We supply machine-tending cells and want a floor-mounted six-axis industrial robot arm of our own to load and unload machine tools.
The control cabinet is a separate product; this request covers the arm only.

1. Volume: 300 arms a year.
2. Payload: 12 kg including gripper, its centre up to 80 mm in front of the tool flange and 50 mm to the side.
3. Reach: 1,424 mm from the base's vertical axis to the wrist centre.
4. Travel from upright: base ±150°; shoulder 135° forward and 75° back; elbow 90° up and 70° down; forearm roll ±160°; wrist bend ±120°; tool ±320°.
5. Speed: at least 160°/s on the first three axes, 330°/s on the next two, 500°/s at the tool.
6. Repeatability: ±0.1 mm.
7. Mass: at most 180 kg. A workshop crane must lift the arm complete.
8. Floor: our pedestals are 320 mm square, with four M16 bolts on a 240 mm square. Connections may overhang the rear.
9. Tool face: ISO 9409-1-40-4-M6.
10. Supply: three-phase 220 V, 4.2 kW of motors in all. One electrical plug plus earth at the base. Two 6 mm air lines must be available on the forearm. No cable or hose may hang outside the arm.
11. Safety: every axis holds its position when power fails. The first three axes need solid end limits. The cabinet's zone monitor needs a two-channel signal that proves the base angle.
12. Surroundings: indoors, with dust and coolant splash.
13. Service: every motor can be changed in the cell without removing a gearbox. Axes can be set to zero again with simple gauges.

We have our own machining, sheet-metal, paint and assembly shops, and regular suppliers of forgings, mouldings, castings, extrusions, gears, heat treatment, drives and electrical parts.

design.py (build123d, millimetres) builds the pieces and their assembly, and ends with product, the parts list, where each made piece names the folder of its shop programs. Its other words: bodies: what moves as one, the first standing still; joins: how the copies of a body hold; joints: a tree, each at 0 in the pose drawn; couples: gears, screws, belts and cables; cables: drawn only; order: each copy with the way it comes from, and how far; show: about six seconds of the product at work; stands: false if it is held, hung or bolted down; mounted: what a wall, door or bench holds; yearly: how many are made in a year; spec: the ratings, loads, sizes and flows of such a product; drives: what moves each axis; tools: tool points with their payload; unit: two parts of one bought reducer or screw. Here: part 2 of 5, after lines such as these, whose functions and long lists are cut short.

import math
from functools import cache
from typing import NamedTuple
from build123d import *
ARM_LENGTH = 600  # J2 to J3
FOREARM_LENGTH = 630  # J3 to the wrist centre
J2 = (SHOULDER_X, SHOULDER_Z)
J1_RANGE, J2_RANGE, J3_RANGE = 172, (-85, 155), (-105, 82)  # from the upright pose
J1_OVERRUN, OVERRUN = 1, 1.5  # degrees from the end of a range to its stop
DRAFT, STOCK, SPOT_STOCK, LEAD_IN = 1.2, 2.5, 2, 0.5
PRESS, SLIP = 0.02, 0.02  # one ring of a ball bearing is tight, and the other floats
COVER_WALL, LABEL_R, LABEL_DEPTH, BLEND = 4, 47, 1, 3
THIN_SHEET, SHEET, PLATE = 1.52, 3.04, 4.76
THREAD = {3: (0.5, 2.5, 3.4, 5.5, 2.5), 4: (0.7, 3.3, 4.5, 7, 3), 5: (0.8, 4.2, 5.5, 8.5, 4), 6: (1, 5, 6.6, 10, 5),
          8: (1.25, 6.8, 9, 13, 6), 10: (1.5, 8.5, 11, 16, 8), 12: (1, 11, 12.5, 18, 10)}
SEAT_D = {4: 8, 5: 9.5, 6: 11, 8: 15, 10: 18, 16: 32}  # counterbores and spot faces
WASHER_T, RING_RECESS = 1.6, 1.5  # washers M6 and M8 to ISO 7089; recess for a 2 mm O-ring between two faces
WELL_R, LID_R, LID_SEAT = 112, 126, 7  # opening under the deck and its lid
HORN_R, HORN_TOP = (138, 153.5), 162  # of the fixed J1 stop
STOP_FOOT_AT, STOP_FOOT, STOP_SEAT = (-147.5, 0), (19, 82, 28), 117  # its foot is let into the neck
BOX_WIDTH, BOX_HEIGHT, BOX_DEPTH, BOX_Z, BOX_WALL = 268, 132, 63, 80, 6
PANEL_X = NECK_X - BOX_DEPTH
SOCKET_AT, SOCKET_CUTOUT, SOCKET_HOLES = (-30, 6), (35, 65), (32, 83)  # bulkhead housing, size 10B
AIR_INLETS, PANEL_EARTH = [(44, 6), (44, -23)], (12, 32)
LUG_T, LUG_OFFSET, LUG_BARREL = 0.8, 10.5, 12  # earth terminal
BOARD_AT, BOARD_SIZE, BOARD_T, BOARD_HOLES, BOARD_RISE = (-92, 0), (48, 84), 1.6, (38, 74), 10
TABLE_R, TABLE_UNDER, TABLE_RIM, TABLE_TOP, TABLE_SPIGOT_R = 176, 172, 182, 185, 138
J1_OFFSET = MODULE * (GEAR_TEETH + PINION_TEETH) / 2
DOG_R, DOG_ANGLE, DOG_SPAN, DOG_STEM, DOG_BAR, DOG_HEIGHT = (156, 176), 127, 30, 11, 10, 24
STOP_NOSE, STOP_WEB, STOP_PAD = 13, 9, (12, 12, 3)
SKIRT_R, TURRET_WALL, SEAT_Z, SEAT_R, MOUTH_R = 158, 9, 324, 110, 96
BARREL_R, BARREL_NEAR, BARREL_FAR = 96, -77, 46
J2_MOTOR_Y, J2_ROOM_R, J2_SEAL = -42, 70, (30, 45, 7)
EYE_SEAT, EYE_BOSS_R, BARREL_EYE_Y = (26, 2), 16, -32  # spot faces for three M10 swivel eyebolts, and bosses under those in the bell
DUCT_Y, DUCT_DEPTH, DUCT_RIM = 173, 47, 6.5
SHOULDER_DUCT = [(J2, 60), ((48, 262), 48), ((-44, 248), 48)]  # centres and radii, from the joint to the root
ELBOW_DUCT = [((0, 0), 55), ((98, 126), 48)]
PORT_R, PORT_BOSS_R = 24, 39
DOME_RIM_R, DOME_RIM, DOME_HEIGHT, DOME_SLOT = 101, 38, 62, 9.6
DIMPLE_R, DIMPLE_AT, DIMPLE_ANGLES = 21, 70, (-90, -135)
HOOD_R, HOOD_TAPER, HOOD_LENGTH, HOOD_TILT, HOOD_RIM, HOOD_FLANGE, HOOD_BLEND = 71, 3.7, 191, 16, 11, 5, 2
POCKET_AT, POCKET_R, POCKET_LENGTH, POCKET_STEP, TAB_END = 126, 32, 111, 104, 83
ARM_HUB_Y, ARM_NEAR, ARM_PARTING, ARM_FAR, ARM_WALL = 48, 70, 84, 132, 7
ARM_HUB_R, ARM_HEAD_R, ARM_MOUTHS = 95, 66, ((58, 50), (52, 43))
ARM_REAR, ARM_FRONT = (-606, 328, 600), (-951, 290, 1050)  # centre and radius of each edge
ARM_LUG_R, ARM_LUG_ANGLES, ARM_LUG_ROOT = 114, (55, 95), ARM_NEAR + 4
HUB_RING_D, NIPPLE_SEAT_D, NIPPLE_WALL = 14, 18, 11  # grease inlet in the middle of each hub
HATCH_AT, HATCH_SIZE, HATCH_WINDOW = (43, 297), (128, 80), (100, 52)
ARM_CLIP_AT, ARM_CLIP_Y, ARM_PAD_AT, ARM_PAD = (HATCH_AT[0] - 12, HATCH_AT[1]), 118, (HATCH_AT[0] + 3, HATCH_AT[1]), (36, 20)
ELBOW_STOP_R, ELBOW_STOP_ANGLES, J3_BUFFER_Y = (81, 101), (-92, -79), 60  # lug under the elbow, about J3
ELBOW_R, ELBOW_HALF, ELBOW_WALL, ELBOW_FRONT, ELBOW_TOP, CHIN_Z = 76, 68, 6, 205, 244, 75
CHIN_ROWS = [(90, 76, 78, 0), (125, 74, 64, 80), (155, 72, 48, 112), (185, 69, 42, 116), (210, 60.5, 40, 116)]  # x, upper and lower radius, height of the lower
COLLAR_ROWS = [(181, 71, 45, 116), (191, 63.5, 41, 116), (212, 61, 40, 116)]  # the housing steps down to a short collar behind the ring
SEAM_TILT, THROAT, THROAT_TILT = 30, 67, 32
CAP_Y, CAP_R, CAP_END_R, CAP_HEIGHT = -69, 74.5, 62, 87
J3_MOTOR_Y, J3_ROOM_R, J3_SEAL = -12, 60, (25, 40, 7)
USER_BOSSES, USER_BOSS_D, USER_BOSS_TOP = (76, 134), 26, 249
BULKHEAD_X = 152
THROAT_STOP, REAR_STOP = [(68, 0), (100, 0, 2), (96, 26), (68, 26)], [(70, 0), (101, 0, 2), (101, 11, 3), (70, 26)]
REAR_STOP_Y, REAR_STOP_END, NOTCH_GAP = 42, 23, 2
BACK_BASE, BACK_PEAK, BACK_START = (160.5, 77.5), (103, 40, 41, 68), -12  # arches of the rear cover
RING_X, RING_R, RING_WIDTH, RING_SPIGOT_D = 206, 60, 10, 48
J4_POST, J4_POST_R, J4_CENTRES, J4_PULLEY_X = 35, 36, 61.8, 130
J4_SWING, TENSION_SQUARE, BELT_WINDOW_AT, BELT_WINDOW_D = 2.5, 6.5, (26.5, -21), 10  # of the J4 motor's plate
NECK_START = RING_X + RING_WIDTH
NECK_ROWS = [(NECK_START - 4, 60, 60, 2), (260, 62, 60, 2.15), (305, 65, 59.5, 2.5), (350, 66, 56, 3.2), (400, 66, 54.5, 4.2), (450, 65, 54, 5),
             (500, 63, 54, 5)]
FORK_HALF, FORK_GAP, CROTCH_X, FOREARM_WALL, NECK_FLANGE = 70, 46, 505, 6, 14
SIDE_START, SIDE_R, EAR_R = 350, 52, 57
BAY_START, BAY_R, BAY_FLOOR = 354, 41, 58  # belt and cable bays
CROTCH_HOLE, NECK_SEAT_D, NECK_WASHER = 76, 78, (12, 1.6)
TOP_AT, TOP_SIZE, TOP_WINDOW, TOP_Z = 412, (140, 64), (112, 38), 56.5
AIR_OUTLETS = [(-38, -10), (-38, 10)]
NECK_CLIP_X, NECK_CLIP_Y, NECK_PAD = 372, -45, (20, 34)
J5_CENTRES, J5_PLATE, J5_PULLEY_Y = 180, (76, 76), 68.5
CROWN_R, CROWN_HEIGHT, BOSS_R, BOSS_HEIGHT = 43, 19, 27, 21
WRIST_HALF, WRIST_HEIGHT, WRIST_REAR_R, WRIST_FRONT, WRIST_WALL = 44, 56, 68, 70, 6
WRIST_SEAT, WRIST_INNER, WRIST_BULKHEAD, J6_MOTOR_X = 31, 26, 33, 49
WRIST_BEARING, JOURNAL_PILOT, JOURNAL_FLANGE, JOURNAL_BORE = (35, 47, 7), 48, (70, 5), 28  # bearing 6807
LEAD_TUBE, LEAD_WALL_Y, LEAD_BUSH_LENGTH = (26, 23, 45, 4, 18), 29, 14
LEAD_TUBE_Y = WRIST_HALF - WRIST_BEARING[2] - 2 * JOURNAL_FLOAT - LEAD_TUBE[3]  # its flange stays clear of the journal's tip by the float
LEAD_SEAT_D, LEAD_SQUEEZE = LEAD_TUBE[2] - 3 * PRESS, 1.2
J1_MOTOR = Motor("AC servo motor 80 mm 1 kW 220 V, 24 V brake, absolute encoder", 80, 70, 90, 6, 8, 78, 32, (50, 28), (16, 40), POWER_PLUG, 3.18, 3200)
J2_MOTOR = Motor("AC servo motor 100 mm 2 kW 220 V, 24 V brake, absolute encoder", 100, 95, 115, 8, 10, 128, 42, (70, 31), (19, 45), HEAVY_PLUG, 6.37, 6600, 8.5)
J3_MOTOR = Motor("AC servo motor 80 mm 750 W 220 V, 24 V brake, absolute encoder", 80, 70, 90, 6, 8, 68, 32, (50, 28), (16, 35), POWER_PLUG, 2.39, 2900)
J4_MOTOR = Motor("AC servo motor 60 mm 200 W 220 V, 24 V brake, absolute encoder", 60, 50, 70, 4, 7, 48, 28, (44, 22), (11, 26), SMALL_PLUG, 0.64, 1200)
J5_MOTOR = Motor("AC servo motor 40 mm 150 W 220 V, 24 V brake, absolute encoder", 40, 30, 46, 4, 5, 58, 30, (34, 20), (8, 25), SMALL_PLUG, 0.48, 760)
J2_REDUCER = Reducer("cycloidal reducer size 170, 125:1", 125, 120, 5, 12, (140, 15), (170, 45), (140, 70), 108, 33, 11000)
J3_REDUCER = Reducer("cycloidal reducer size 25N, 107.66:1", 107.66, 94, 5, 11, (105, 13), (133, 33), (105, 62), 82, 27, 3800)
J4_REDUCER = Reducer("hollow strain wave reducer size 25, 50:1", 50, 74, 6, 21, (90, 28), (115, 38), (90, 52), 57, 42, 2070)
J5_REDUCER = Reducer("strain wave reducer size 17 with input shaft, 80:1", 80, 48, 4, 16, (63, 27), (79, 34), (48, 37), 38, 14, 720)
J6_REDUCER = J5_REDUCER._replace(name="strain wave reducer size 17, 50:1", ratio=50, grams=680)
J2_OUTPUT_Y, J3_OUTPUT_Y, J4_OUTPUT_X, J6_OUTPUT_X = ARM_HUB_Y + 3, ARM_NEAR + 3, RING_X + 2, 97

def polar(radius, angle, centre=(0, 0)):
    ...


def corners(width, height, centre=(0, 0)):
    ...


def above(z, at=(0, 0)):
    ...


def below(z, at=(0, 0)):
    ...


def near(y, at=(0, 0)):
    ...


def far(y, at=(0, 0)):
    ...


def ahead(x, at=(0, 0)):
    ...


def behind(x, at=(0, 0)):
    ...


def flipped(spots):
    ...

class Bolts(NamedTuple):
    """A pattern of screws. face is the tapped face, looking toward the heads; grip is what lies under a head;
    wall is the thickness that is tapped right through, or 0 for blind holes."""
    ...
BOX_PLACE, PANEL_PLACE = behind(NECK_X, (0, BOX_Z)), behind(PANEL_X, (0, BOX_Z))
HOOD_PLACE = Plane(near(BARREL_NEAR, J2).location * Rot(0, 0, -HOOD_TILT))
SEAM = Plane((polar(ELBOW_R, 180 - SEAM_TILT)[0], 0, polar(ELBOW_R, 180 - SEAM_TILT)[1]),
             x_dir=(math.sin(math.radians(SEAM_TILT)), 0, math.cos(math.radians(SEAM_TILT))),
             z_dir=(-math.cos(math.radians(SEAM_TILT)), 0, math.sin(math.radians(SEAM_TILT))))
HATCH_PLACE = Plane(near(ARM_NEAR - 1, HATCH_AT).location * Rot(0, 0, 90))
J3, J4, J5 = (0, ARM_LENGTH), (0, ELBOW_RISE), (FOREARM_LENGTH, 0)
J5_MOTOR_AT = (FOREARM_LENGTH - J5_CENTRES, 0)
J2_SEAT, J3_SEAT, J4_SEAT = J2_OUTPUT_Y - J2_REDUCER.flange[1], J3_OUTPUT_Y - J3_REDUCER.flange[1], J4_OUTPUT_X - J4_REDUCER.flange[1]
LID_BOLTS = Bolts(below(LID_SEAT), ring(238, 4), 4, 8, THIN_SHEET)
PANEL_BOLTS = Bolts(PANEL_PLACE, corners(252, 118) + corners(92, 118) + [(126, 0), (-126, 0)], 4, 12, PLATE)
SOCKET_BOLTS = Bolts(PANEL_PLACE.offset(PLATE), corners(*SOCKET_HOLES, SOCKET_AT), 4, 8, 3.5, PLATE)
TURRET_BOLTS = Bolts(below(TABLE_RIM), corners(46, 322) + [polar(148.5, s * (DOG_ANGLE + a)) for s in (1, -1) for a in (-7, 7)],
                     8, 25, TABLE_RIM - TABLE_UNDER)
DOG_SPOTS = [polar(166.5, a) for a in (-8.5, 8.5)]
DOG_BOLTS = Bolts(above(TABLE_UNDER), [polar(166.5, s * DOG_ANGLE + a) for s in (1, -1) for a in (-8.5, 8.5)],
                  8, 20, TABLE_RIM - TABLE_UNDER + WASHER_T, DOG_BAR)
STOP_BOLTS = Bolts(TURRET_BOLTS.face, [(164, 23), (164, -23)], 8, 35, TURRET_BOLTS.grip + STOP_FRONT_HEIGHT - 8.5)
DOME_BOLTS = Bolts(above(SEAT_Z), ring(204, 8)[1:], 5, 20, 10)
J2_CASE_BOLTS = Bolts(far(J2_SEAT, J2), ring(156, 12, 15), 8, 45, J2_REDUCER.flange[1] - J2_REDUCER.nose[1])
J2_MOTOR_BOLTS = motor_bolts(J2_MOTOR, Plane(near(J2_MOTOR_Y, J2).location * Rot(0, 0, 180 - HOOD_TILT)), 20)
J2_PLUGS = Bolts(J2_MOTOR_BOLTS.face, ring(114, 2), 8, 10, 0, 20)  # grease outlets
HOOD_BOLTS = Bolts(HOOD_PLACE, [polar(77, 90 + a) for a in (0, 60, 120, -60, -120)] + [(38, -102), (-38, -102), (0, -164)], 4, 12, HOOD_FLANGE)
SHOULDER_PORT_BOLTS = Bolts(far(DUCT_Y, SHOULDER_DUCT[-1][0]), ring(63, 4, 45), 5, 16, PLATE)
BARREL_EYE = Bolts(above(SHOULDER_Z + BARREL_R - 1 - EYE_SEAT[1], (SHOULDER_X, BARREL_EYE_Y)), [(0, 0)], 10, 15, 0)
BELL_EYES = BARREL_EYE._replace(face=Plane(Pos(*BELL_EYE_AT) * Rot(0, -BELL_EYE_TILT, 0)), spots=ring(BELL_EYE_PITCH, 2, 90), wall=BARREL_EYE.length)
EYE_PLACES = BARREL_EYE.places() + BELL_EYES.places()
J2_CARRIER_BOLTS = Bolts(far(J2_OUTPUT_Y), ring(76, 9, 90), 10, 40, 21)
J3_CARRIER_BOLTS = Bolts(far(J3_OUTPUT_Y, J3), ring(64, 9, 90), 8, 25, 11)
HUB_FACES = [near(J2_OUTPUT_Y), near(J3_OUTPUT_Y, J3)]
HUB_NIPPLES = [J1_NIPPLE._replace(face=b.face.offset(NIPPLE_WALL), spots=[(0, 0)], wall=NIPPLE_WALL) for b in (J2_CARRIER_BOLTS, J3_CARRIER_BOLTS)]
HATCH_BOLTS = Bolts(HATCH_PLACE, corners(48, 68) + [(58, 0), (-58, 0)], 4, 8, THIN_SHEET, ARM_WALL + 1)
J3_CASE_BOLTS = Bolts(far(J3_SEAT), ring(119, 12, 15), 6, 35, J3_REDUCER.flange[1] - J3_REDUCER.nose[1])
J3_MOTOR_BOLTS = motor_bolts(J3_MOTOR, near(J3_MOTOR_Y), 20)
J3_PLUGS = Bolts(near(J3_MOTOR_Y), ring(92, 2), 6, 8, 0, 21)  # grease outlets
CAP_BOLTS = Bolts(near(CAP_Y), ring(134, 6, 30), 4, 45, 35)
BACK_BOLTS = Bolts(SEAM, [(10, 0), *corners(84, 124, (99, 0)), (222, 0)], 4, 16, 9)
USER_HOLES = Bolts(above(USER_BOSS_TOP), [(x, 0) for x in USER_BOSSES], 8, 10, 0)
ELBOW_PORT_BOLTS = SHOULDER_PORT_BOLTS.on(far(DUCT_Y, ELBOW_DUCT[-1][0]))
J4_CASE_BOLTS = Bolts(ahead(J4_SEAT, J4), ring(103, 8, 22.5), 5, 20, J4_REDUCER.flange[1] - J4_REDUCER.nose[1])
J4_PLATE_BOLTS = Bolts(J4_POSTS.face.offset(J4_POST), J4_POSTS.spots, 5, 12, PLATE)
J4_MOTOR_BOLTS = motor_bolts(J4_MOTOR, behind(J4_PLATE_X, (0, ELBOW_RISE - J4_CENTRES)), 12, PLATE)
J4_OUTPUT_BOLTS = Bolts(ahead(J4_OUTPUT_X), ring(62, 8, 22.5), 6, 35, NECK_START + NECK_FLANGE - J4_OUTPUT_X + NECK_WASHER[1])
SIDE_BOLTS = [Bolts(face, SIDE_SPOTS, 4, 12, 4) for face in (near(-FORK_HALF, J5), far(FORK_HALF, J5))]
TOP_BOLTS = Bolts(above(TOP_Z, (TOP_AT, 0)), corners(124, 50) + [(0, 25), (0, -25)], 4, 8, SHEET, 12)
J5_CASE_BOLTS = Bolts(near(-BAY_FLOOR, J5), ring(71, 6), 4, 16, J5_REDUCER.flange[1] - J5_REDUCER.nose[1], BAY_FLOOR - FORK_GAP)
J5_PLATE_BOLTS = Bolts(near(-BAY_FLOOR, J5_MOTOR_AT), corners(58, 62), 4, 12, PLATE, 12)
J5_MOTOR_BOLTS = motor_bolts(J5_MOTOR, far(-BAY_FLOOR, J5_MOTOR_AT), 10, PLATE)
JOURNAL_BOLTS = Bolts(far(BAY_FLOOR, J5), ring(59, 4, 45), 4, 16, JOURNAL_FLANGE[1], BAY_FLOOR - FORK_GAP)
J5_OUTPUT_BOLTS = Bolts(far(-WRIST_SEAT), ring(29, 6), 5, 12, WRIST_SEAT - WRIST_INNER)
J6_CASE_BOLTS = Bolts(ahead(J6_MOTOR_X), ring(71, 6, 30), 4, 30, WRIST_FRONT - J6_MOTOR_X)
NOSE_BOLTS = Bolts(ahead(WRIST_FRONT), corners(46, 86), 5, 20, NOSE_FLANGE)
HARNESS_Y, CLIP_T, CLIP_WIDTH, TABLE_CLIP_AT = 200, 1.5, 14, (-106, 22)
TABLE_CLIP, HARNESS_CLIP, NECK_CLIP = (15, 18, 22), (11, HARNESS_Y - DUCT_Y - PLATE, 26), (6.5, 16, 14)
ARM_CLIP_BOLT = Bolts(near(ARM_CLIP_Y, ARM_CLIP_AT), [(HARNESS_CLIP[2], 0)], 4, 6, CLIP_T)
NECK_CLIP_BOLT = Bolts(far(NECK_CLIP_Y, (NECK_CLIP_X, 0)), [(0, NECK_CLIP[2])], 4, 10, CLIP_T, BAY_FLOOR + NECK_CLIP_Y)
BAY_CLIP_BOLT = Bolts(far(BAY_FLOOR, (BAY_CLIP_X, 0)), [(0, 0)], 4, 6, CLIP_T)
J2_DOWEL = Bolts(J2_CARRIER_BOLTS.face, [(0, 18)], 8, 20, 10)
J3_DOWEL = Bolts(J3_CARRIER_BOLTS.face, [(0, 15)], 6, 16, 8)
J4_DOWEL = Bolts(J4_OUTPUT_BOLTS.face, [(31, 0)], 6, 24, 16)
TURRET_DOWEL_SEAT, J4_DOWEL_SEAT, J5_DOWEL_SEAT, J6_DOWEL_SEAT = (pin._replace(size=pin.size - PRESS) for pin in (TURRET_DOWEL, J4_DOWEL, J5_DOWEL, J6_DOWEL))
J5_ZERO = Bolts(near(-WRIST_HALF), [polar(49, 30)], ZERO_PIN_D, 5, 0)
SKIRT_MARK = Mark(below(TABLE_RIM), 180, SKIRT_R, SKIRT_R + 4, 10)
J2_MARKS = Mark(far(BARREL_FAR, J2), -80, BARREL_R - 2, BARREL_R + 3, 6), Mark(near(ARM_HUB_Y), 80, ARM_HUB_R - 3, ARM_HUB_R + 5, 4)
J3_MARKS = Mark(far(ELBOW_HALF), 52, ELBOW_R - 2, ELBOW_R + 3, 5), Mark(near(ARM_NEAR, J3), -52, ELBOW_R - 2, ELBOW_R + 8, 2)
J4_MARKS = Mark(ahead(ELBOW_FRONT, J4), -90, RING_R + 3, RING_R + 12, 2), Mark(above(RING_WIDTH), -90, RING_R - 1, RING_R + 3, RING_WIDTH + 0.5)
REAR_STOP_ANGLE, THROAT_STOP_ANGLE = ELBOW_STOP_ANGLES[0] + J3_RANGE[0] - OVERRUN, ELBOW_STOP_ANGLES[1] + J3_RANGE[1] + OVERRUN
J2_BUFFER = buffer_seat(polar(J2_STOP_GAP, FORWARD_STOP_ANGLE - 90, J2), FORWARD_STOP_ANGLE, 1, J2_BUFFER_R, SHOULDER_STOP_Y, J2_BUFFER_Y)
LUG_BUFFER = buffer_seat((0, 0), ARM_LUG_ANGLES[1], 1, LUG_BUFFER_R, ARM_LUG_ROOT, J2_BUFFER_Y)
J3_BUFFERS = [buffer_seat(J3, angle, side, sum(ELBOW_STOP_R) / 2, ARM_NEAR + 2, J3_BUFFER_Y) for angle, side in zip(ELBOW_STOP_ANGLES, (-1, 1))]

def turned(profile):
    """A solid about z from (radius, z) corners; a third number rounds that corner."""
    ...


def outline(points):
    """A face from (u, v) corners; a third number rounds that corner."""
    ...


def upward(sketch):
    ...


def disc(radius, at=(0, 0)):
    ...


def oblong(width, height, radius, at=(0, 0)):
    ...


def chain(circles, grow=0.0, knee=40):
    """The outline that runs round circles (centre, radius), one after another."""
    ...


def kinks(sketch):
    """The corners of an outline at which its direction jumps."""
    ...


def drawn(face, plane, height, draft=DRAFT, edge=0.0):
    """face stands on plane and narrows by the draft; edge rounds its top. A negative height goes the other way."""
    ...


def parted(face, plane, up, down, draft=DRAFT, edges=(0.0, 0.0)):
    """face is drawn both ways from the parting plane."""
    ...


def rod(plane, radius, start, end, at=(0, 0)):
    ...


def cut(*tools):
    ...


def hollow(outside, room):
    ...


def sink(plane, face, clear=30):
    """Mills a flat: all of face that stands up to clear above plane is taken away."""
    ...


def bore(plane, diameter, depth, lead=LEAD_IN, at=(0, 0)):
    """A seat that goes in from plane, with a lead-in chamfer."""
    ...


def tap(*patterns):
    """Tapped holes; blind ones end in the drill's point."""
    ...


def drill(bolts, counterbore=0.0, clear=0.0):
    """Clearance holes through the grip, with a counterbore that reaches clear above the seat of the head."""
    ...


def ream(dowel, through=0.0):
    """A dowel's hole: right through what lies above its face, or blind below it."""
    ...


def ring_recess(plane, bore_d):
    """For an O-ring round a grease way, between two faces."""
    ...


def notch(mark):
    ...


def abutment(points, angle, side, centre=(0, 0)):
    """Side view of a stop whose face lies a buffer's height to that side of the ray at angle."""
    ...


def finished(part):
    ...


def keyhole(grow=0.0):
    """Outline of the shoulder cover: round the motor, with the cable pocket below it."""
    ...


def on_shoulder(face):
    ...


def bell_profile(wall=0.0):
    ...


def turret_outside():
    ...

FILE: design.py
def turret_room():
    """The bell, the room of the dome above it, the column, the barrel and the port."""
    flange = TABLE_SPIGOT_R - STOCK
    with BuildPart() as room:
        add(turned([(0, TABLE_RIM - 35), (flange, TABLE_RIM - 35), (flange, TABLE_RIM + 24, 4), (SKIRT_R - TURRET_WALL, TABLE_RIM + 40, 10),
                    bell_profile(TURRET_WALL)[0],
                    (MOUTH_R, 307, 4), (MOUTH_R, SEAT_Z + STOCK), (SEAT_R + 2, SEAT_Z + STOCK), (DOME_RIM_R + 2.5, SEAT_Z + DOME_RIM + 2),
                    (60, SEAT_Z + DOME_RIM + 19),
                    (0, SEAT_Z + DOME_HEIGHT + 2)]))
        # A notch in the mouth lets the J1 motor rise out of its seat
        add(drawn(upward(disc(J1_MOTOR.pcd / 2 + 6, (J1_OFFSET, 0)) & disc(SEAT_R - 1)), above(SEAT_Z + STOCK + 1), -40, 0))
        cut(*(Solid.make_cone(EYE_BOSS_R - 3, EYE_BOSS_R + 3, BELL_EYES.wall, Plane(place)) for place in BELL_EYES.places(-BELL_EYES.wall)))
        # The wall follows the recess for the shoulder cover
        backing = on_shoulder(disc(POCKET_R + HOOD_RIM + 4 + TURRET_WALL, (0, -POCKET_AT))) & outline(corners(600, 2 * 305))
        cut(drawn(upward(backing), near(BARREL_NEAR + 14), SKIRT_R, 0))
        add(drawn(on_shoulder(chain([((0, -POCKET_AT + 4), 20), ((0, -POCKET_AT - 2), 20)], 1)), near(BARREL_NEAR - 25), -60, 0))
        add(drawn(outline([(100, 248), (143, 248, 12), (212, 340, 3), (162, 333), (122, 345, 4), (122, 300), (100, 290)]), near(BARREL_NEAR + 14),
                  BARREL_NEAR - BARREL_FAR + 28, 0, 6))
        add(turned([(0, J2_MOTOR_Y - 60), (J2_ROOM_R - STOCK, J2_MOTOR_Y - 60), (J2_ROOM_R - STOCK, J2_MOTOR_Y - STOCK, 3), (15, J2_MOTOR_Y - STOCK),
                    (15, J2_FLOOR + STOCK),
                    (J2_REDUCER.spigot[0] / 2 - STOCK, J2_FLOOR + STOCK, 3), (J2_REDUCER.spigot[0] / 2 - STOCK, J2_SEAT + STOCK),
                    (J2_REDUCER.flange[0] / 2 - 1, J2_SEAT + STOCK, 3),
                    (J2_REDUCER.flange[0] / 2 - 1, BARREL_FAR + 25), (0, BARREL_FAR + 25)]).moved(far(0, J2).location))
        add(rod(far(0, SHOULDER_DUCT[-1][0]), PORT_R, 60, DUCT_Y + 25))
    return room.part


J2_FLOOR, J3_FLOOR = J2_OUTPUT_Y - J2_REDUCER.spigot[1] - 3, J3_OUTPUT_Y - J3_REDUCER.spigot[1] - 3


def motor_seat(face, motor, seal, wall, recess=4):
    """Pilot of a motor, and the seat of the lip seal that keeps the grease from it."""
    bore(face, motor.pilot, recess)
    bore(face.offset(-recess), seal[1], seal[2])
    bore(face, seal[1] - 6, wall + 3, 0)


def make_turret():
    with BuildPart() as turret:
        add(turret_outside())
        cut(turret_room())
        # Foot and dome seat
        split(bisect_by=above(TABLE_RIM))
        bore(below(TABLE_RIM), 2 * TABLE_SPIGOT_R, 5)
        sink(above(SEAT_Z), disc(SEAT_R + 1.5), 6)
        # Reducer side
        sink(far(BARREL_FAR, J2), disc(BARREL_R + 1.5))
        bore(far(BARREL_FAR, J2), J2_REDUCER.flange[0] + 3, BARREL_FAR - J2_SEAT, 0)
        bore(far(J2_SEAT, J2), J2_REDUCER.spigot[0], J2_SEAT - J2_FLOOR, 1)
        sink(SHOULDER_PORT_BOLTS.face, disc(PORT_BOSS_R + 5))
        # Motor side
        sink(HOOD_PLACE, keyhole(HOOD_RIM + 4), 40)
        bore(HOOD_PLACE, 2 * J2_ROOM_R, J2_MOTOR_Y - BARREL_NEAR, 0)
        motor_seat(J2_MOTOR_BOLTS.face, J2_MOTOR, J2_SEAL, J2_FLOOR - J2_MOTOR_Y)
        cut(*(rod(Plane(place), EYE_SEAT[0] / 2, 0, 8) for place in EYE_PLACES))
        tap(TURRET_BOLTS, STOP_BOLTS, DOME_BOLTS, J2_CASE_BOLTS, J2_MOTOR_BOLTS, J2_PLUGS, J2_BUFFER, HOOD_BOLTS, SHOULDER_PORT_BOLTS, BARREL_EYE, BELL_EYES)
        ream(TURRET_DOWEL_SEAT)
        notch(SKIRT_MARK)
        notch(J2_MARKS[0])
    return finished(turret)


def dome_shape(wall=0.0):
    rim = (DOME_RIM_R - wall, DOME_RIM - 0.8 * wall)
    with BuildPart() as dome:
        with BuildSketch(Plane.XZ):
            with BuildLine():
                Polyline((0, DOME_HEIGHT - wall), (0, -STOCK), (SEAT_R + 0.6 - wall, -STOCK), rim)
                TangentArc((0, DOME_HEIGHT - wall), rim, tangent=(1, 0))
            make_face()
        revolve(axis=Axis.Z)
        for angle in DIMPLE_ANGLES:
            at, floor = polar(DIMPLE_AT, angle), DOME_RIM + 1 - wall
            cut(turned([(0, floor), (DIMPLE_R - 2 + wall, floor, 4 + wall), (DIMPLE_R + 4 + wall, DOME_HEIGHT + 2), (0, DOME_HEIGHT + 2)]).moved(Pos(*at)))
    return dome.part


def bossed(room, spots, boss, height):
    """The room of a cover, less the bosses of its screws."""
    with BuildPart() as inside:
        add(room)
        cut(*(Solid.make_cone(boss, boss + height * 0.03, height, above(-STOCK, at)) for at in spots))
    return inside.part


def dome_casting():
    return dome_shape(), bossed(dome_shape(COVER_WALL + 0.5), DOME_BOLTS.spots, 8.5, DOME_HEIGHT)


def make_dome():
    with BuildPart() as dome:
        hollow(*dome_casting())
        split(bisect_by=Plane.XY)
        for u, v in DOME_BOLTS.spots:
            sink(above(DOME_BOLTS.grip), chain([((u, v), DOME_SLOT / 2), ((1.15 * u, 1.15 * v), DOME_SLOT / 2)]), DOME_HEIGHT)
        drill(DOME_BOLTS.on(Plane.XY))
    return finished(dome)


def hood_shape(wall=0.0):
    """The cone round the J2 motor, stepped down over the cable pocket."""
    with BuildPart() as hood:
        add(drawn(keyhole(0.5 - wall), above(-STOCK), HOOD_LENGTH + STOCK - wall - bool(wall) * LABEL_DEPTH, HOOD_TAPER))
        step = outline([(-POCKET_STEP + wall, POCKET_LENGTH - wall, 5 + wall), (-TAB_END + wall + 2.6, HOOD_LENGTH + 10), (-200, HOOD_LENGTH + 10),
                        (-200, POCKET_LENGTH - wall)])
        cut(drawn(step, ahead(-60), 120, 0))
        if not wall:
            top = hood.faces().sort_by(Axis.Z)[-1]
            tab = hood.faces().sort_by_distance((0, -(POCKET_STEP + TAB_END) / 2, (POCKET_LENGTH + HOOD_LENGTH) / 2))[0]
            ledge = hood.faces().sort_by_distance((0, -POCKET_AT, POCKET_LENGTH))[0]
            rim = [e for f in (top, tab, ledge) for e in f.edges() if e.geom_type != GeomType.LINE or abs((e % 0).X) < 0.99 or e.center().Z > HOOD_LENGTH - 1]
            fillet(rim, 7)
    return hood.part


def hood_casting():
    with BuildPart() as casting:
        add(hood_shape())
        add(drawn(keyhole(HOOD_RIM + 0.5), above(-STOCK), HOOD_FLANGE + STOCK, 2))
        fillet(casting.faces().sort_by_distance((HOOD_R + HOOD_RIM / 2, 0, HOOD_FLANGE))[0].inner_wires()[0].edges(), HOOD_BLEND)
        cut(drawn(disc(LABEL_R + 1), above(HOOD_LENGTH), -LABEL_DEPTH, 30))
    return casting.part, hood_shape(COVER_WALL + 0.5)


def make_shoulder_cover():
    with BuildPart() as cover:
        hollow(*hood_casting())
        split(bisect_by=Plane.XY)
        drill(HOOD_BOLTS.on(Plane.XY))
    return finished(cover)


# Cable ducts on the far side: a plate on the root link and a cast cover

def duct_circles(circles):
    """Seen from the far side, about the joint."""
    return [((c[0] - circles[0][0][0], circles[0][0][1] - c[1]), r) for c, r in circles]


def duct_bolts(circles, count):
    """Screws at even steps round the rim."""
    rim = chain(duct_circles(circles), -DUCT_RIM).outer_wire()
    return Bolts(far(DUCT_Y + PLATE, circles[0][0]), [(round(p.X, 1), round(p.Y, 1)) for p in (rim @ (k / count) for k in range(count))], 4, 45, 40.3, PLATE)


SHOULDER_DUCT_BOLTS, ELBOW_DUCT_BOLTS = duct_bolts(SHOULDER_DUCT, 8), duct_bolts(ELBOW_DUCT, 6)


def duct_casting(circles, bolts):
    def tray(wall):
        return drawn(chain(duct_circles(circles), -wall), above(-STOCK), DUCT_DEPTH + STOCK - wall, 1.5, 12 - wall)

    return tray(0), bossed(tray(COVER_WALL), bolts.spots, 5.5, DUCT_DEPTH)


def duct_cover(circles, bolts):
    with BuildPart() as cover:
        hollow(*duct_casting(circles, bolts))
        split(bisect_by=Plane.XY)
        drill(bolts.on(Plane.XY), SEAT_D[4], 20)
    return finished(cover)


def make_shoulder_duct():
    return duct_cover(SHOULDER_DUCT, SHOULDER_DUCT_BOLTS)


def make_elbow_duct():
    return duct_cover(ELBOW_DUCT, ELBOW_DUCT_BOLTS)


# Lower arm

def arm_outline(wall=0.0):
    with BuildSketch() as sketch:
        add(disc(ARM_FRONT[2] - wall, ARM_FRONT[:2]))
        add(disc(ARM_REAR[2] + wall, ARM_REAR[:2]), mode=Mode.SUBTRACT)
        add(outline(corners(240, ARM_LENGTH - 65, (0, ARM_LENGTH / 2 + 7.5))), mode=Mode.INTERSECT)
        Circle(ARM_HUB_R - wall)
        add(disc(ARM_HEAD_R - wall, J3))
        for corner in kinks(sketch.sketch):
            fillet(sketch.vertices().sort_by_distance(corner)[0], 20 + wall)
    return upward(sketch.sketch)


def sector(inner, outer, start, end, radius=0.0):
    with BuildSketch() as sketch:
        with BuildLine():
            a = CenterArc((0, 0), outer, start, end - start)
            b = CenterArc((0, 0), inner, start, end - start)
            Line(a @ 0, b @ 0)
            Line(a @ 1, b @ 1)
        make_face()
        if radius:
            fillet(sketch.vertices(), radius)
    return upward(sketch.sketch)


def hatch_outline(size):
    return chain([((-(size[0] - size[1]) / 2, 0), size[1] / 2), (((size[0] - size[1]) / 2, 0), size[1] / 2)])


def arm_outside():
    parting = near(ARM_PARTING)
    with BuildPart() as casting:
        add(parted(arm_outline(), parting, ARM_PARTING - ARM_NEAR, ARM_FAR - ARM_PARTING, 1.5, (8, 14)))
        add(drawn(disc(ARM_HUB_R - 1), parting, ARM_PARTING - ARM_HUB_Y + STOCK, 1.5))
        add(drawn(sector(70, ARM_LUG_R, *ARM_LUG_ANGLES, 1.5), near(ARM_LUG_ROOT), ARM_LUG_ROOT - ARM_HUB_Y - 1))
        add(drawn(sector(*ELBOW_STOP_R, *ELBOW_STOP_ANGLES, 1), near(ARM_NEAR + 2, J3), ARM_NEAR + 2 - ARM_HUB_Y, edge=0.5))
        add(drawn(hatch_outline([s + 1 for s in HATCH_SIZE]), HATCH_PLACE.offset(-3), 3 + STOCK, 2))
        for at, (outer, _) in zip(((0, 0), J3), ARM_MOUTHS):
            add(drawn(disc(outer + 1, at), near(ARM_FAR - 10), ARM_FAR - 8 - DUCT_Y - STOCK, 1.5))
    return casting.part


def arm_room():
    """The cable way from hub to hub, and its three openings."""
    with BuildPart() as room:
        add(parted(arm_outline(ARM_WALL), near(ARM_PARTING), ARM_PARTING - ARM_NEAR - ARM_WALL, ARM_FAR - ARM_PARTING - ARM_WALL, 1.5, (4, 8)))
        cut(drawn(disc(ARM_HEAD_R + 30, J3), near(ARM_NEAR), -(J3_OUTPUT_Y + J3_CARRIER_BOLTS.grip + SPOT_STOCK - ARM_NEAR), 15, 4))
        cut(drawn(oblong(*ARM_PAD, 4, ARM_PAD_AT), near(ARM_FAR), ARM_FAR - ARM_CLIP_Y + STOCK, 0))
        add(rod(far(0), ARM_MOUTHS[0][1], J2_OUTPUT_Y + J2_CARRIER_BOLTS.grip + SPOT_STOCK, DUCT_Y + 25))
        add(rod(far(0, J3), ARM_MOUTHS[1][1], ARM_FAR - 20, DUCT_Y + 25))
        add(drawn(hatch_outline(HATCH_WINDOW), HATCH_PLACE.offset(-15), 40, 0))
    return room.part


def arm_pad_seat():
    """Under the clip behind the hatch."""
    return oblong(ARM_PAD[0] + 6, ARM_PAD[1] + 6, 8.5)


def make_lower_arm():
    with BuildPart() as arm:
        add(arm_outside())
        cut(arm_room())
        split(bisect_by=far(ARM_HUB_Y))
        split(bisect_by=near(DUCT_Y - 2))
        sink(HATCH_PLACE, hatch_outline([s + 6 for s in HATCH_SIZE]), 5)
        # Pilots of the two reducers and seats of their bolts
        bore(near(ARM_HUB_Y), J2_REDUCER.output, J2_OUTPUT_Y - ARM_HUB_Y)
        bore(near(ARM_NEAR, J3), J3_REDUCER.output, J3_OUTPUT_Y - ARM_NEAR)
        drill(J2_CARRIER_BOLTS, SEAT_D[10], 3)
        drill(J3_CARRIER_BOLTS, SEAT_D[8], 3)
        sink(near(ARM_CLIP_Y, ARM_PAD_AT), arm_pad_seat(), 5)
        for face, nipple in zip(HUB_FACES, HUB_NIPPLES):
            ring_recess(face, HUB_RING_D)
            sink(nipple.face, disc(NIPPLE_SEAT_D / 2), 15)
        tap(HATCH_BOLTS, ARM_CLIP_BOLT, *HUB_NIPPLES, LUG_BUFFER)
        for buffer in J3_BUFFERS:
            tap(buffer)
        ream(J2_DOWEL, 25)
        ream(J3_DOWEL, 15)
        notch(J2_MARKS[1])
        notch(J3_MARKS[1])
    return finished(arm)


# Elbow

def elbow_shape(wall, rear, front, bottom):
    """The housing round the J4 drive: arched on top, with a round chin, and slanting down to the J3 barrel."""
    def on_seam(z):
        return (-(rear - z * math.sin(math.radians(SEAM_TILT))) / math.cos(math.radians(SEAM_TILT)), z)

    def on_throat(z):
        return ((THROAT - wall + z * math.sin(math.radians(THROAT_TILT))) / math.cos(math.radians(THROAT_TILT)), z)

    top, chin = ELBOW_TOP - wall, CHIN_Z + wall
    foot = [on_seam(bottom), (0, bottom), (50, 20), on_throat(20)] if wall else [on_seam(bottom), (-20, -30), on_throat(-30)]
    side = outline([*foot, (*on_throat(chin), (20 if wall else 30) + wall), (front, chin), (front, top), on_seam(top)])
    with BuildPart() as half:
        add(drawn(side, near(0), ELBOW_HALF - wall))
        face = half.faces().sort_by(Axis.Y)[0]
        under = [e for e in face.edges() if e.center().Z < chin + 3 and e.center().X > 60 and e.bounding_box().size.Z > 0.1 or abs(e.center().Z - chin) < 3]
        fillet(under, 36 - wall)
        fillet(half.faces().sort_by(Axis.Y)[0].edges().sort_by(Axis.Z)[-1], 65 - wall)
        mirror(about=Plane.XZ)
        # Toward the ring the housing draws in to a teardrop
        cut(round_teardrop(CHIN_ROWS, wall))
    return half.part

def round_teardrop(rows, wall=0.0, ruled=False):
    """What lies outside a loft of teardrops about the J4 axis."""
    sections = [ahead(x) * chain([(J4, upper - wall), ((0, z), lower - wall)]).outer_wire() for x, upper, lower, z in rows]
    return drawn(outline(corners(300, 600)), ahead(rows[0][0] + 1), rows[-1][0] - rows[0][0] - 1.2, 0) - Solid.make_loft(sections, ruled)


def rear_stop():
    return abutment(REAR_STOP, REAR_STOP_ANGLE, -1)


def stop_corner(grow=0.0):
    """The corner of the seam in which the rear stop stands."""
    u, v = REAR_STOP_END + grow, REAR_STOP_Y - 1 - grow
    return outline([(-60, v), (u, v, grow) if grow else (u, v), (u, 2 * ELBOW_HALF), (-60, 2 * ELBOW_HALF)])


def elbow_outside():
    with BuildPart() as casting:
        add(elbow_shape(0, ELBOW_R + STOCK + 1, ELBOW_FRONT + STOCK + 1, 28))
        cut(round_teardrop(COLLAR_ROWS, ruled=True))
        add(parted(disc(ELBOW_R - 0.2), near(0), STOCK - CAP_Y, ELBOW_HALF))
        # Two bosses, whose feet blend into the arch
        r, top = USER_BOSS_D / 2, USER_BOSS_TOP + STOCK
        boss = turned([(0, ELBOW_TOP - 15), (r + 7, ELBOW_TOP - 15), (r + 7, ELBOW_TOP - 4), (r, ELBOW_TOP - 0.5, 2 * BLEND), (r, top), (0, top)])
        add([boss.moved(Pos(x, 0)) for x in USER_BOSSES])
        # Stops for the buffers on the lower arm
        add(drawn(rear_stop(), near(REAR_STOP_Y), REAR_STOP_Y - ELBOW_HALF + 0.5))
        add(drawn(abutment(THROAT_STOP, THROAT_STOP_ANGLE, 1), near(0), 0.5 - ELBOW_HALF))
        # Port for the harness
        add(drawn(disc(PORT_BOSS_R + 2.5, ELBOW_DUCT[-1][0]), near(40), 40 - DUCT_Y - STOCK))
    return casting.part


def elbow_room():
    """The room of the J4 drive, open to the rear; the J3 barrel; the port; and the seat of the J4 reducer."""
    floor, inner = J3_MOTOR_Y - STOCK, -ELBOW_HALF + 13
    with BuildPart() as room:
        add(elbow_shape(ELBOW_WALL, ELBOW_R + 28, BULKHEAD_X, 66))
        cut(rod(far(0), ELBOW_R - 2, floor, ELBOW_HALF), rod(far(0), ELBOW_R - 1, -ELBOW_HALF, inner))
        cut(*(rod(SEAM, 7, -15, STOCK + 1, at) for at in BACK_BOLTS.spots[1:-1]))
        cut(drawn(oblong(22, 14, 5, (BACK_BOLTS.spots[-1][0] + 6, 0)), SEAM.offset(-14), 15 + STOCK, 0))
        cut(*(rod(above(0, (x, 0)), 9, ELBOW_TOP - 15, ELBOW_TOP) for x in USER_BOSSES))
        add(drawn(chain([((0, 0), 42), (polar(80, 75), 42)]), near(floor), floor - inner, 0))
        add(turned([(0, CAP_Y - 25), (J3_ROOM_R, CAP_Y - 25), (J3_ROOM_R, floor, 3), (13, floor), (13, J3_FLOOR + STOCK),
                    (J3_REDUCER.spigot[0] / 2 - STOCK, J3_FLOOR + STOCK, 3),
                    (J3_REDUCER.spigot[0] / 2 - STOCK, J3_SEAT + STOCK), (J3_REDUCER.flange[0] / 2 - 1.5, J3_SEAT + STOCK, 3),
                    (J3_REDUCER.flange[0] / 2 - 1.5, ELBOW_HALF + 22),
                    (0, ELBOW_HALF + 22)]).moved(far(0).location))
        add(rod(far(0, ELBOW_DUCT[-1][0]), PORT_R, 20, DUCT_Y + 25))
        add(drawn(disc(14), ahead(BULKHEAD_X - 2, (0, CHIN_Z + 22)), ELBOW_FRONT - BULKHEAD_X - 7, 2, 6))
        add(turned([(0, BULKHEAD_X - 5), (J4_REDUCER.spigot[0] / 2 - STOCK, BULKHEAD_X - 5), (J4_REDUCER.spigot[0] / 2 - STOCK, J4_SEAT + STOCK),
                    (J4_REDUCER.flange[0] / 2 - 2, J4_SEAT + STOCK, 3), (J4_REDUCER.flange[0] / 2 - 2, ELBOW_FRONT + 28), (0, ELBOW_FRONT + 28)]).moved(ahead(0,
                            J4).location))
    return room.part


def make_elbow_housing():
    with BuildPart() as housing:
        add(elbow_outside())
        cut(elbow_room())
        sink(SEAM, upward(outline(corners(320, 200, (110, 0))) - stop_corner()), 10)
        split(bisect_by=behind(ELBOW_FRONT))
        split(bisect_by=far(CAP_Y))
        split(bisect_by=near(DUCT_Y))
        split(bisect_by=below(USER_BOSS_TOP))
        # J3 reducer and motor
        bore(far(ELBOW_HALF + 1), J3_REDUCER.flange[0] + 2, ELBOW_HALF + 1 - J3_SEAT, 0)
        bore(far(J3_SEAT), J3_REDUCER.spigot[0], J3_SEAT - J3_FLOOR, 1)
        sink(near(J3_MOTOR_Y), disc(J3_ROOM_R - 4), 6)
        motor_seat(near(J3_MOTOR_Y), J3_MOTOR, J3_SEAL, J3_FLOOR - J3_MOTOR_Y)
        # J4 reducer
        bore(ahead(ELBOW_FRONT, J4), J4_REDUCER.flange[0] + 1, ELBOW_FRONT - J4_SEAT, 0)
        bore(ahead(J4_SEAT, J4), J4_REDUCER.spigot[0], J4_SEAT - BULKHEAD_X + 1, 1)
        tap(J3_CASE_BOLTS, J3_MOTOR_BOLTS, J3_PLUGS, CAP_BOLTS, BACK_BOLTS, USER_HOLES, ELBOW_PORT_BOLTS, J4_CASE_BOLTS)
        notch(J3_MARKS[0])
        notch(J4_MARKS[0])
    return finished(housing)


def cap_casting():
    def cone(wall):
        top = CAP_HEIGHT - wall - bool(wall) * LABEL_DEPTH
        label = [(0, top)] if wall else [(LABEL_R - 3.5, top), (LABEL_R - 4, top - LABEL_DEPTH), (0, top - LABEL_DEPTH)]
        return turned([(0, -STOCK), (CAP_R + 0.3 - wall, -STOCK), (CAP_END_R - wall, top, 15 - wall), *label])

    return cone(0), bossed(cone(COVER_WALL), CAP_BOLTS.spots, 7, CAP_HEIGHT)


def make_elbow_cap():
    with BuildPart() as cap:
        hollow(*cap_casting())
        split(bisect_by=Plane.XY)
        drill(CAP_BOLTS.on(Plane.XY), SEAT_D[4], CAP_HEIGHT)
    return finished(cap)


def arch(start, centre, rise, half):
    with BuildSketch() as sketch:
        with BuildLine():
            Polyline((centre, half), (start, half), (start, -half), (centre, -half))
            EllipticalCenterArc((centre, 0), rise, half, -90, arc_size=180)
        make_face()
    return upward(sketch.sketch)


def back_shape(wall=0.0):
    """A wedge that tapers from the slanted seam to the flat back of the elbow."""
    centre, rise, half, height = BACK_PEAK
    start = BACK_START + 8 * wall
    slope = math.atan2(height - 4, centre + rise - BACK_START)
    with BuildPart() as wedge:
        loft([arch(start, BACK_BASE[0] + 1, BACK_BASE[1] + 2 - 1.6 * wall, ELBOW_HALF + 1 - 1.1 * wall).moved(Pos(0, 0, -STOCK)),
              arch(start + 6, centre - 1, rise - 1.5 - 1.6 * wall, half - 1 - 1.1 * wall).moved(Pos(0, 0, height + 2))], ruled=True)
        split(bisect_by=Plane((BACK_START, 0, 4 - 1.1 * wall), z_dir=(-math.sin(slope), 0, math.cos(slope))), keep=Keep.BOTTOM)
        if not wall:
            back = wedge.faces().sort_by_distance((40, 0, 60))[0]
            fillet([e for e in back.edges() if e.center().X > 0], 5)
    return wedge.part


def back_casting():
    with BuildPart() as outside:
        add(back_shape())
        cut(drawn(stop_corner(NOTCH_GAP + 1), above(24), -24 - STOCK - 1, 2))
    with BuildPart() as room:
        add(bossed(back_shape(COVER_WALL), BACK_BOLTS.spots[1:], 7.5, 60))
        cut(drawn(stop_corner(NOTCH_GAP + COVER_WALL + 1), above(-STOCK - 1), 30, 0))
    return outside.part, room.part


def make_rear_cover():
    with BuildPart() as cover:
        hollow(*back_casting())
        split(bisect_by=Plane.XY)
        drill(BACK_BOLTS.on(Plane.XY), SEAT_D[4], 40)
    return finished(cover)


# Forearm

def section(x, half, height, fullness):
    """Across the neck: a circle at fullness 2, nearly square at 5. Both halves lean in from the parting."""
    lean, edges = math.tan(math.radians(2)), []
    for side in (1, -1):
        turns = [math.radians(15 * k) for k in range(13)]
        reach = [(abs(math.cos(t)) ** fullness + math.sin(t) ** fullness) ** (-1 / fullness) for t in turns]
        points = [(x, r * math.cos(t) * (half - lean * height * r * math.sin(t)), side * height * r * math.sin(t)) for t, r in zip(turns, reach)]
        edges.append(Edge.make_spline(points, [(0, -lean, side), (0, -lean, -side)], parameters=list(range(13))))
    return Wire(edges)


def neck(wall=0.0):
    return Solid.make_loft([section(x, half - wall, height - wall, fullness) for x, half, height, fullness in NECK_ROWS])


def side_outline(grow=0.0):
    """Outline of a side cover and of the face that it lies on, about J5."""
    with BuildSketch() as sketch:
        add(chain([((SIDE_START - FOREARM_LENGTH, 0), SIDE_R), ((0, 0), SIDE_R)], grow))
        Circle(EAR_R + grow)
        fillet([sketch.vertices().sort_by_distance(k)[0] for k in kinks(sketch.sketch)], 120 - grow)
    return upward(sketch.sketch)


def bay(grow=0.0):
    return chain([((BAY_START - FOREARM_LENGTH, 0), BAY_R), ((0, 0), BAY_R)], grow)


def forearm_outside():
    half = FORK_HALF + STOCK + 1
    with BuildPart() as casting:
        add(neck())
        add(drawn(side_outline(), near(half, J5), 2 * half, 0))
        add(drawn(oblong(TOP_SIZE[0] + 2, TOP_SIZE[1] + 2, 9, (TOP_AT, 0)), above(40), TOP_Z + STOCK - 40, 2))
        # The gap of the fork and the stock on the faces have draft from the parting
        lean = 70 * math.tan(math.radians(DRAFT))
        for side in (1, -1):
            cut(Solid.make_loft([oblong(300, 2 * (FORK_GAP + g), 12 + g, (CROTCH_X + 150 - g, 0)).outer_wire().moved(Pos(0, 0, z))
                                 for g, z in ((0, 0), (lean, 70 * side))], True))
            up = side * math.sin(math.radians(DRAFT))
            for way in (1, -1):
                split(bisect_by=Plane((0, way * half, 0), z_dir=(0, way * math.cos(math.radians(DRAFT)), up)), keep=Keep.BOTTOM)
            split(bisect_by=Plane((NECK_START - STOCK - 1, 0, 0), z_dir=(-math.cos(math.radians(DRAFT)), 0, up)), keep=Keep.BOTTOM)
    return casting.part


def forearm_room():
    """The hollow neck and motor room, the two bays, and the openings between them."""
    with BuildPart() as room:
        add(neck(FOREARM_WALL))
        flank = [(NECK_START + NECK_FLANGE + SPOT_STOCK, 57), (285, 57), (300, 53), (395, 53), (410, FORK_GAP), (CROTCH_X - 10, FORK_GAP)]
        add(drawn(outline(flank + flipped(flank)[::-1]), above(-70), 140, 0), mode=Mode.INTERSECT)
        cut(drawn(oblong(*NECK_PAD, 4, (0, NECK_CLIP[2] / 2)), NECK_CLIP_BOLT.face, -15, 0))
        add(rod(ahead(0), RING_SPIGOT_D / 2 - STOCK, NECK_START - 30, NECK_START + 20))
        add(rod(ahead(0), CROTCH_HOLE / 2, CROTCH_X - 20, CROTCH_X + 25))
        add(drawn(oblong(*TOP_WINDOW, 10, (TOP_AT, 0)), above(40), TOP_Z - 20, 0))
        add(drawn(oblong(60, 50, 5, (J5_MOTOR_AT[0] - 5, 0)), near(-40), 25, 0))
        add(drawn(oblong(120, 64, 16, (420, 0)), near(40), -25, 0))
        for side, seat in ((-1, J5_REDUCER.nose[0]), (1, JOURNAL_PILOT)):
            add(drawn(bay(-STOCK), near(side * (BAY_FLOOR + STOCK), J5), -side * 35, 0))
            add(rod(far(0, J5), seat / 2 - STOCK, 0, side * FORK_HALF))
    return room.part


def make_forearm():
    with BuildPart() as forearm:
        add(forearm_outside())
        cut(forearm_room())
        split(bisect_by=ahead(NECK_START))
        split(bisect_by=far(-FORK_HALF))
        split(bisect_by=near(FORK_HALF))
        sink(TOP_BOLTS.face, oblong(TOP_SIZE[0] + 3, TOP_SIZE[1] + 3, 9.6), 6)
        # Pilot of the J4 ring and seat of its screws, the bays, and the seats of the J5 reducer and the journal
        bore(behind(NECK_START), RING_SPIGOT_D, NECK_FLANGE + 1)
        sink(ahead(NECK_START + NECK_FLANGE), disc(NECK_SEAT_D / 2), 2 * SPOT_STOCK)
        drill(J4_OUTPUT_BOLTS)
        ream(J4_DOWEL, 25)
        for face, seat in ((J5_CASE_BOLTS.face, J5_REDUCER.nose[0]), (JOURNAL_BOLTS.face, JOURNAL_PILOT)):
            sink(face, bay())
            bore(face, seat, BAY_FLOOR - FORK_GAP + 1)
        tap(*SIDE_BOLTS, TOP_BOLTS, J5_CASE_BOLTS, J5_PLATE_BOLTS, JOURNAL_BOLTS, NECK_CLIP_BOLT, BAY_CLIP_BOLT)
        ream(J5_ZERO.on(near(-WRIST_HALF, J5)), FORK_HALF - WRIST_HALF + 1)
    return finished(forearm)


def crown(wall=0.0):
    return drawn(chain([((SIDE_START - FOREARM_LENGTH + 17, 0), CROWN_R), ((0, 0), CROWN_R)], STOCK - 1.4 * wall), above(-STOCK), CROWN_HEIGHT + STOCK - wall,
                 45, 14 - wall)


def side_casting():
    with BuildPart() as casting:
        add(drawn(side_outline(0.2), above(-STOCK), 4 + STOCK, 2, 0.4))
        add(drawn(side_outline(-0.5), above(4), 7, 70))
        add(crown())
        add(turned([(0, 4), (EAR_R - 4, 4), (EAR_R - 16, 14, 30), (BOSS_R, BOSS_HEIGHT, 4), (0, BOSS_HEIGHT)]))
    return casting.part, crown(COVER_WALL - 0.5)


def make_side_cover():
    with BuildPart() as cover:
        hollow(*side_casting())
        split(bisect_by=Plane.XY)
        drill(SIDE_BOLTS[0].on(Plane.XY), SEAT_D[4], 20)
    return finished(cover)


# Wrist

def wrist_outline(wall, front):
    with BuildSketch() as sketch:
        add(outline([(-100, wall - WRIST_HEIGHT), (front, wall - WRIST_HEIGHT), (front, WRIST_HEIGHT - wall), (-100, WRIST_HEIGHT - wall)]))
        add(chain([((0, 0), WRIST_REAR_R), ((100, 0), WRIST_REAR_R)], -wall), mode=Mode.INTERSECT)
        fillet([v for v in sketch.vertices() if v.X < 0 and abs(v.Y) > 10], 42 - wall)
    return upward(sketch.sketch)


def wrist_shape(wall, front, half, edge):
    with BuildPart() as body:
        add(parted(wrist_outline(wall, front), near(0), half, half))
        fillet([e for f in body.faces().filter_by(Axis.Y) for e in f.edges() if e.center().X < front - 5], edge)
    return body.part


def wrist_outside():
    return wrist_shape(0, WRIST_FRONT + STOCK + 1, WRIST_HALF, 24)


def motor_window():
    """Lets the J6 motor in with its leads."""
    with BuildSketch() as sketch:
        Circle(29)
        add(oblong(30, 25, 3, (19, 0)))
    return upward(sketch.sketch)


def wrist_room():
    """The room of the J6 motor."""
    with BuildPart() as room:
        add(wrist_shape(WRIST_WALL, WRIST_BULKHEAD, WRIST_HALF - 9, 14))
        split(bisect_by=near(LEAD_WALL_Y))
        add(drawn(motor_window(), ahead(10), 50, 0))
        # Room and window end at the wall on which the heads of the J5 output screws bear
        split(bisect_by=far(SPOT_STOCK - WRIST_INNER))
        add(rod(ahead(0), J6_REDUCER.flange[0] / 2 - STOCK, J6_MOTOR_X + STOCK, WRIST_FRONT + 28))
        add(rod(far(0), WRIST_BEARING[1] / 2 - 2 * STOCK, 0, WRIST_HALF + 22))
    return room.part


def make_wrist_body():
    with BuildPart() as body:
        add(wrist_outside())
        cut(wrist_room())
        split(bisect_by=behind(WRIST_FRONT))
        # Seats of the J6 drive, the J5 reducer, the bearing and the lead tube
        bore(ahead(WRIST_FRONT), J6_REDUCER.flange[0], WRIST_FRONT - J6_MOTOR_X)
        sink(near(-WRIST_SEAT - 3), disc(J5_REDUCER.nose[0] / 2 + 1.5))
        bore(near(-WRIST_SEAT - 3), J5_REDUCER.output, 3)
        bore(far(WRIST_HALF), WRIST_BEARING[1] - PRESS, WRIST_BEARING[2])
        bore(far(WRIST_HALF - WRIST_BEARING[2]), LEAD_SEAT_D, WRIST_HALF - WRIST_BEARING[2] - LEAD_TUBE_Y, 0)
        sink(far(-WRIST_INNER), disc(WRIST_BEARING[1] / 2 - 2), 80)
        drill(J5_OUTPUT_BOLTS)
        tap(J6_CASE_BOLTS, NOSE_BOLTS)
        ream(J5_DOWEL_SEAT, 6)
        ream(J5_ZERO)
    return finished(body)


# Plates cut by laser

def plate(face, thickness, holes=(), drills=(), taps=()):
    """A flat piece on z = 0 with cut-outs, clearance holes and tapped holes."""
    with BuildPart() as part:
        with BuildSketch():
            add(face)
            for hole in [*holes, *(disc(THREAD[b.size][2] / 2, at) for b in drills for at in b.spots)]:
                add(hole, mode=Mode.SUBTRACT)
        extrude(amount=thickness)
        if taps:
            tap(*(b._replace(face=above(thickness), wall=thickness) for b in taps))
    return finished(part)


AIR_THREAD = 12  # M12 x 1 bulkhead fittings for 6 mm tube
STUD_HOLE = Bolts(PANEL_PLACE.offset(PLATE), [PANEL_EARTH], 6, 0, 0, PLATE)
# The earth stud is a screw from inside, with the robot's own terminal under its head; a thin nut locks it, and the plant's terminal has a nut of its own
PANEL_STUD = Bolts(ahead(PANEL_X, (-PANEL_EARTH[0], BOX_Z + PANEL_EARTH[1])), [(0, 0)], STUD_HOLE.size, 20, LUG_T + WASHER_T, PLATE)
INLET_HOLES = Bolts(STUD_HOLE.face, AIR_INLETS, AIR_THREAD, 0, 0, PLATE)
OUTLET_HOLES = Bolts(TOP_BOLTS.face.offset(SHEET), AIR_OUTLETS, AIR_THREAD, 0, 0, SHEET)


def clip_place(circles):
    """A clip holds the harness half way along the duct's leg that lies furthest from the joint."""
    (start, _), (end, _) = duct_circles(circles)[-2:]
    u, v = end[0] - start[0], end[1] - start[1]
    return Pos(start[0] + u / 2, start[1] + v / 2) * Rot(0, 0, math.degrees(math.atan2(v, u)) - 90)


SHOULDER_CLIP_BOLTS, ELBOW_CLIP_BOLTS = (Bolts(bolts.face, [tuple((clip_place(circles) * Pos(HARNESS_CLIP[2], 0)).position)[:2]], 4, 6, CLIP_T, PLATE)
                                         for circles, bolts in ((SHOULDER_DUCT, SHOULDER_DUCT_BOLTS), (ELBOW_DUCT, ELBOW_DUCT_BOLTS)))


def duct_plate(circles, mouth, bolts, clips):
    circles = duct_circles(circles)
    root = circles[-1][0]
    port = SHOULDER_PORT_BOLTS._replace(spots=[(root[0] + u, root[1] + v) for u, v in SHOULDER_PORT_BOLTS.spots])
    return dict(face=chain(circles), thickness=PLATE, holes=[disc(mouth), disc(PORT_R, root)], drills=[port], taps=[bolts, clips])


def slotted(bolts, travel=1.5):
    """Slots along x, by which a belt is tightened."""
    return [chain([((u - travel, v), THREAD[bolts.size][2] / 2), ((u + travel, v), THREAD[bolts.size][2] / 2)]) for u, v in bolts.spots]


def swung(bolts):
    """A plate swings about the first screw, and has a slot for each of the others."""
    (pivot, *others), r = bolts.spots, THREAD[bolts.size][2] / 2
    rays = [(math.dist(at, pivot), math.degrees(math.atan2(at[1] - pivot[1], at[0] - pivot[0]))) for at in others]
    return [disc(r, pivot), *(chain([(polar(length, angle + turn, pivot), r) for turn in (-J4_SWING, J4_SWING)]) for length, angle in rays)]


def plates():
    """What the laser cuts, by piece."""
    motor = (0, -J4_CENTRES)
    return {
        "panel": dict(face=oblong(BOX_WIDTH, BOX_HEIGHT, 4), thickness=PLATE, holes=[oblong(*SOCKET_CUTOUT, 3, SOCKET_AT)], drills=[PANEL_BOLTS],
                      taps=[SOCKET_BOLTS, STUD_HOLE, INLET_HOLES]),
        "base_lid": dict(face=disc(LID_R), thickness=THIN_SHEET, drills=[LID_BOLTS]),
        "hatch": dict(face=hatch_outline(HATCH_SIZE), thickness=THIN_SHEET, drills=[HATCH_BOLTS]),
        "top_plate": dict(face=oblong(*TOP_SIZE, 8), thickness=SHEET, drills=[TOP_BOLTS], taps=[OUTLET_HOLES]),
        "shoulder_duct_plate": duct_plate(SHOULDER_DUCT, 40, SHOULDER_DUCT_BOLTS, SHOULDER_CLIP_BOLTS),
        "elbow_duct_plate": duct_plate(ELBOW_DUCT, 36, ELBOW_DUCT_BOLTS, ELBOW_CLIP_BOLTS),
        # A torque driver in the square hole swings the J4 motor's plate and tightens the belt; its spans are plucked through the two windows
        "j4_motor_plate": dict(face=outline([(44, 8, 6), (12, 43, 6), (-12, 43, 6), (-44, 8, 6), (-44, -10, 6), (-31, -34, 10), (-31, -J4_CENTRES - 30, 5),
                                             (31, -J4_CENTRES - 30, 5), (31, -34, 10), (44, -10, 6)]), thickness=PLATE,
                               holes=[disc(18), disc(J4_MOTOR.pilot / 2 + 0.15, motor), *swung(J4_PLATE_BOLTS),
                                      oblong(TENSION_SQUARE, TENSION_SQUARE, 0.5, (28, 0)).moved(Rot(0, 0, 45)),
                                      *(disc(BELT_WINDOW_D / 2, (side * BELT_WINDOW_AT[0], BELT_WINDOW_AT[1])) for side in (1, -1))],
                               taps=[J4_MOTOR_BOLTS._replace(spots=[(u, v + motor[1]) for u, v in J4_MOTOR_BOLTS.spots])]),
        "j5_motor_plate": dict(face=oblong(*J5_PLATE, 4), thickness=PLATE, holes=[disc(J5_MOTOR.pilot / 2 + 0.15), *slotted(J5_PLATE_BOLTS)],
                               taps=[J5_MOTOR_BOLTS._replace(spots=flipped(J5_MOTOR_BOLTS.spots))]),
    }


def make_panel():
    return plate(**plates()["panel"])


def make_base_lid():
    return plate(**plates()["base_lid"])


def make_hatch():
    return plate(**plates()["hatch"])


def make_top_plate():
    return plate(**plates()["top_plate"])


def make_shoulder_duct_plate():
    return plate(**plates()["shoulder_duct_plate"])


def make_elbow_duct_plate():
    return plate(**plates()["elbow_duct_plate"])


def make_j4_motor_plate():
    return plate(**plates()["j4_motor_plate"])


def make_j5_motor_plate():
    return plate(**plates()["j5_motor_plate"])


def make_battery_board():
    return plate(oblong(*BOARD_SIZE, 2), BOARD_T, [disc(1.6, at) for at in corners(*BOARD_HOLES)])


# Milled blocks

def make_zone_dog():
    """Hangs under the turntable and passes over the zone sensor; its top lies on z = 0."""
    with BuildPart() as dog:
        add(drawn(sector(*DOG_R, -DOG_SPAN / 2, DOG_SPAN / 2, 1), Plane.XY, -DOG_BAR, 0))
        add(drawn(sector(*DOG_R, -DOG_SPAN / 2, DOG_SPAN / 2) & outline(corners(400, 2 * polar(DOG_R[1], DOG_STEM / 2)[1])), Plane.XY, -DOG_HEIGHT, 0))
        tap(DOG_BOLTS._replace(face=Plane.XY, spots=DOG_SPOTS))
    return finished(dog)


def horn():
    """Plan of the fixed stop's horn, about its foot. Its flanks lie flat on the pads of the turret stop."""
    angle = math.radians(180 - J1_RANGE - J1_OVERRUN)
    flank = [(-r - STOP_FOOT_AT[0], r * math.tan(angle) - (STOP_NOSE / 2 + STOP_PAD[2]) / math.cos(angle), 1) for r in HORN_R]
    return outline(flank + [(x, -y, radius) for x, y, radius in reversed(flank)])


def chamfered(face, plane, height):
    """A foot or spigot that stands height out from plane, with a lead-in on its end."""
    solid = Solid.extrude(face, (0, 0, height))
    return solid.chamfer(LEAD_IN, None, solid.faces().sort_by(Axis.Z)[-1].edges()).moved(plane.location)
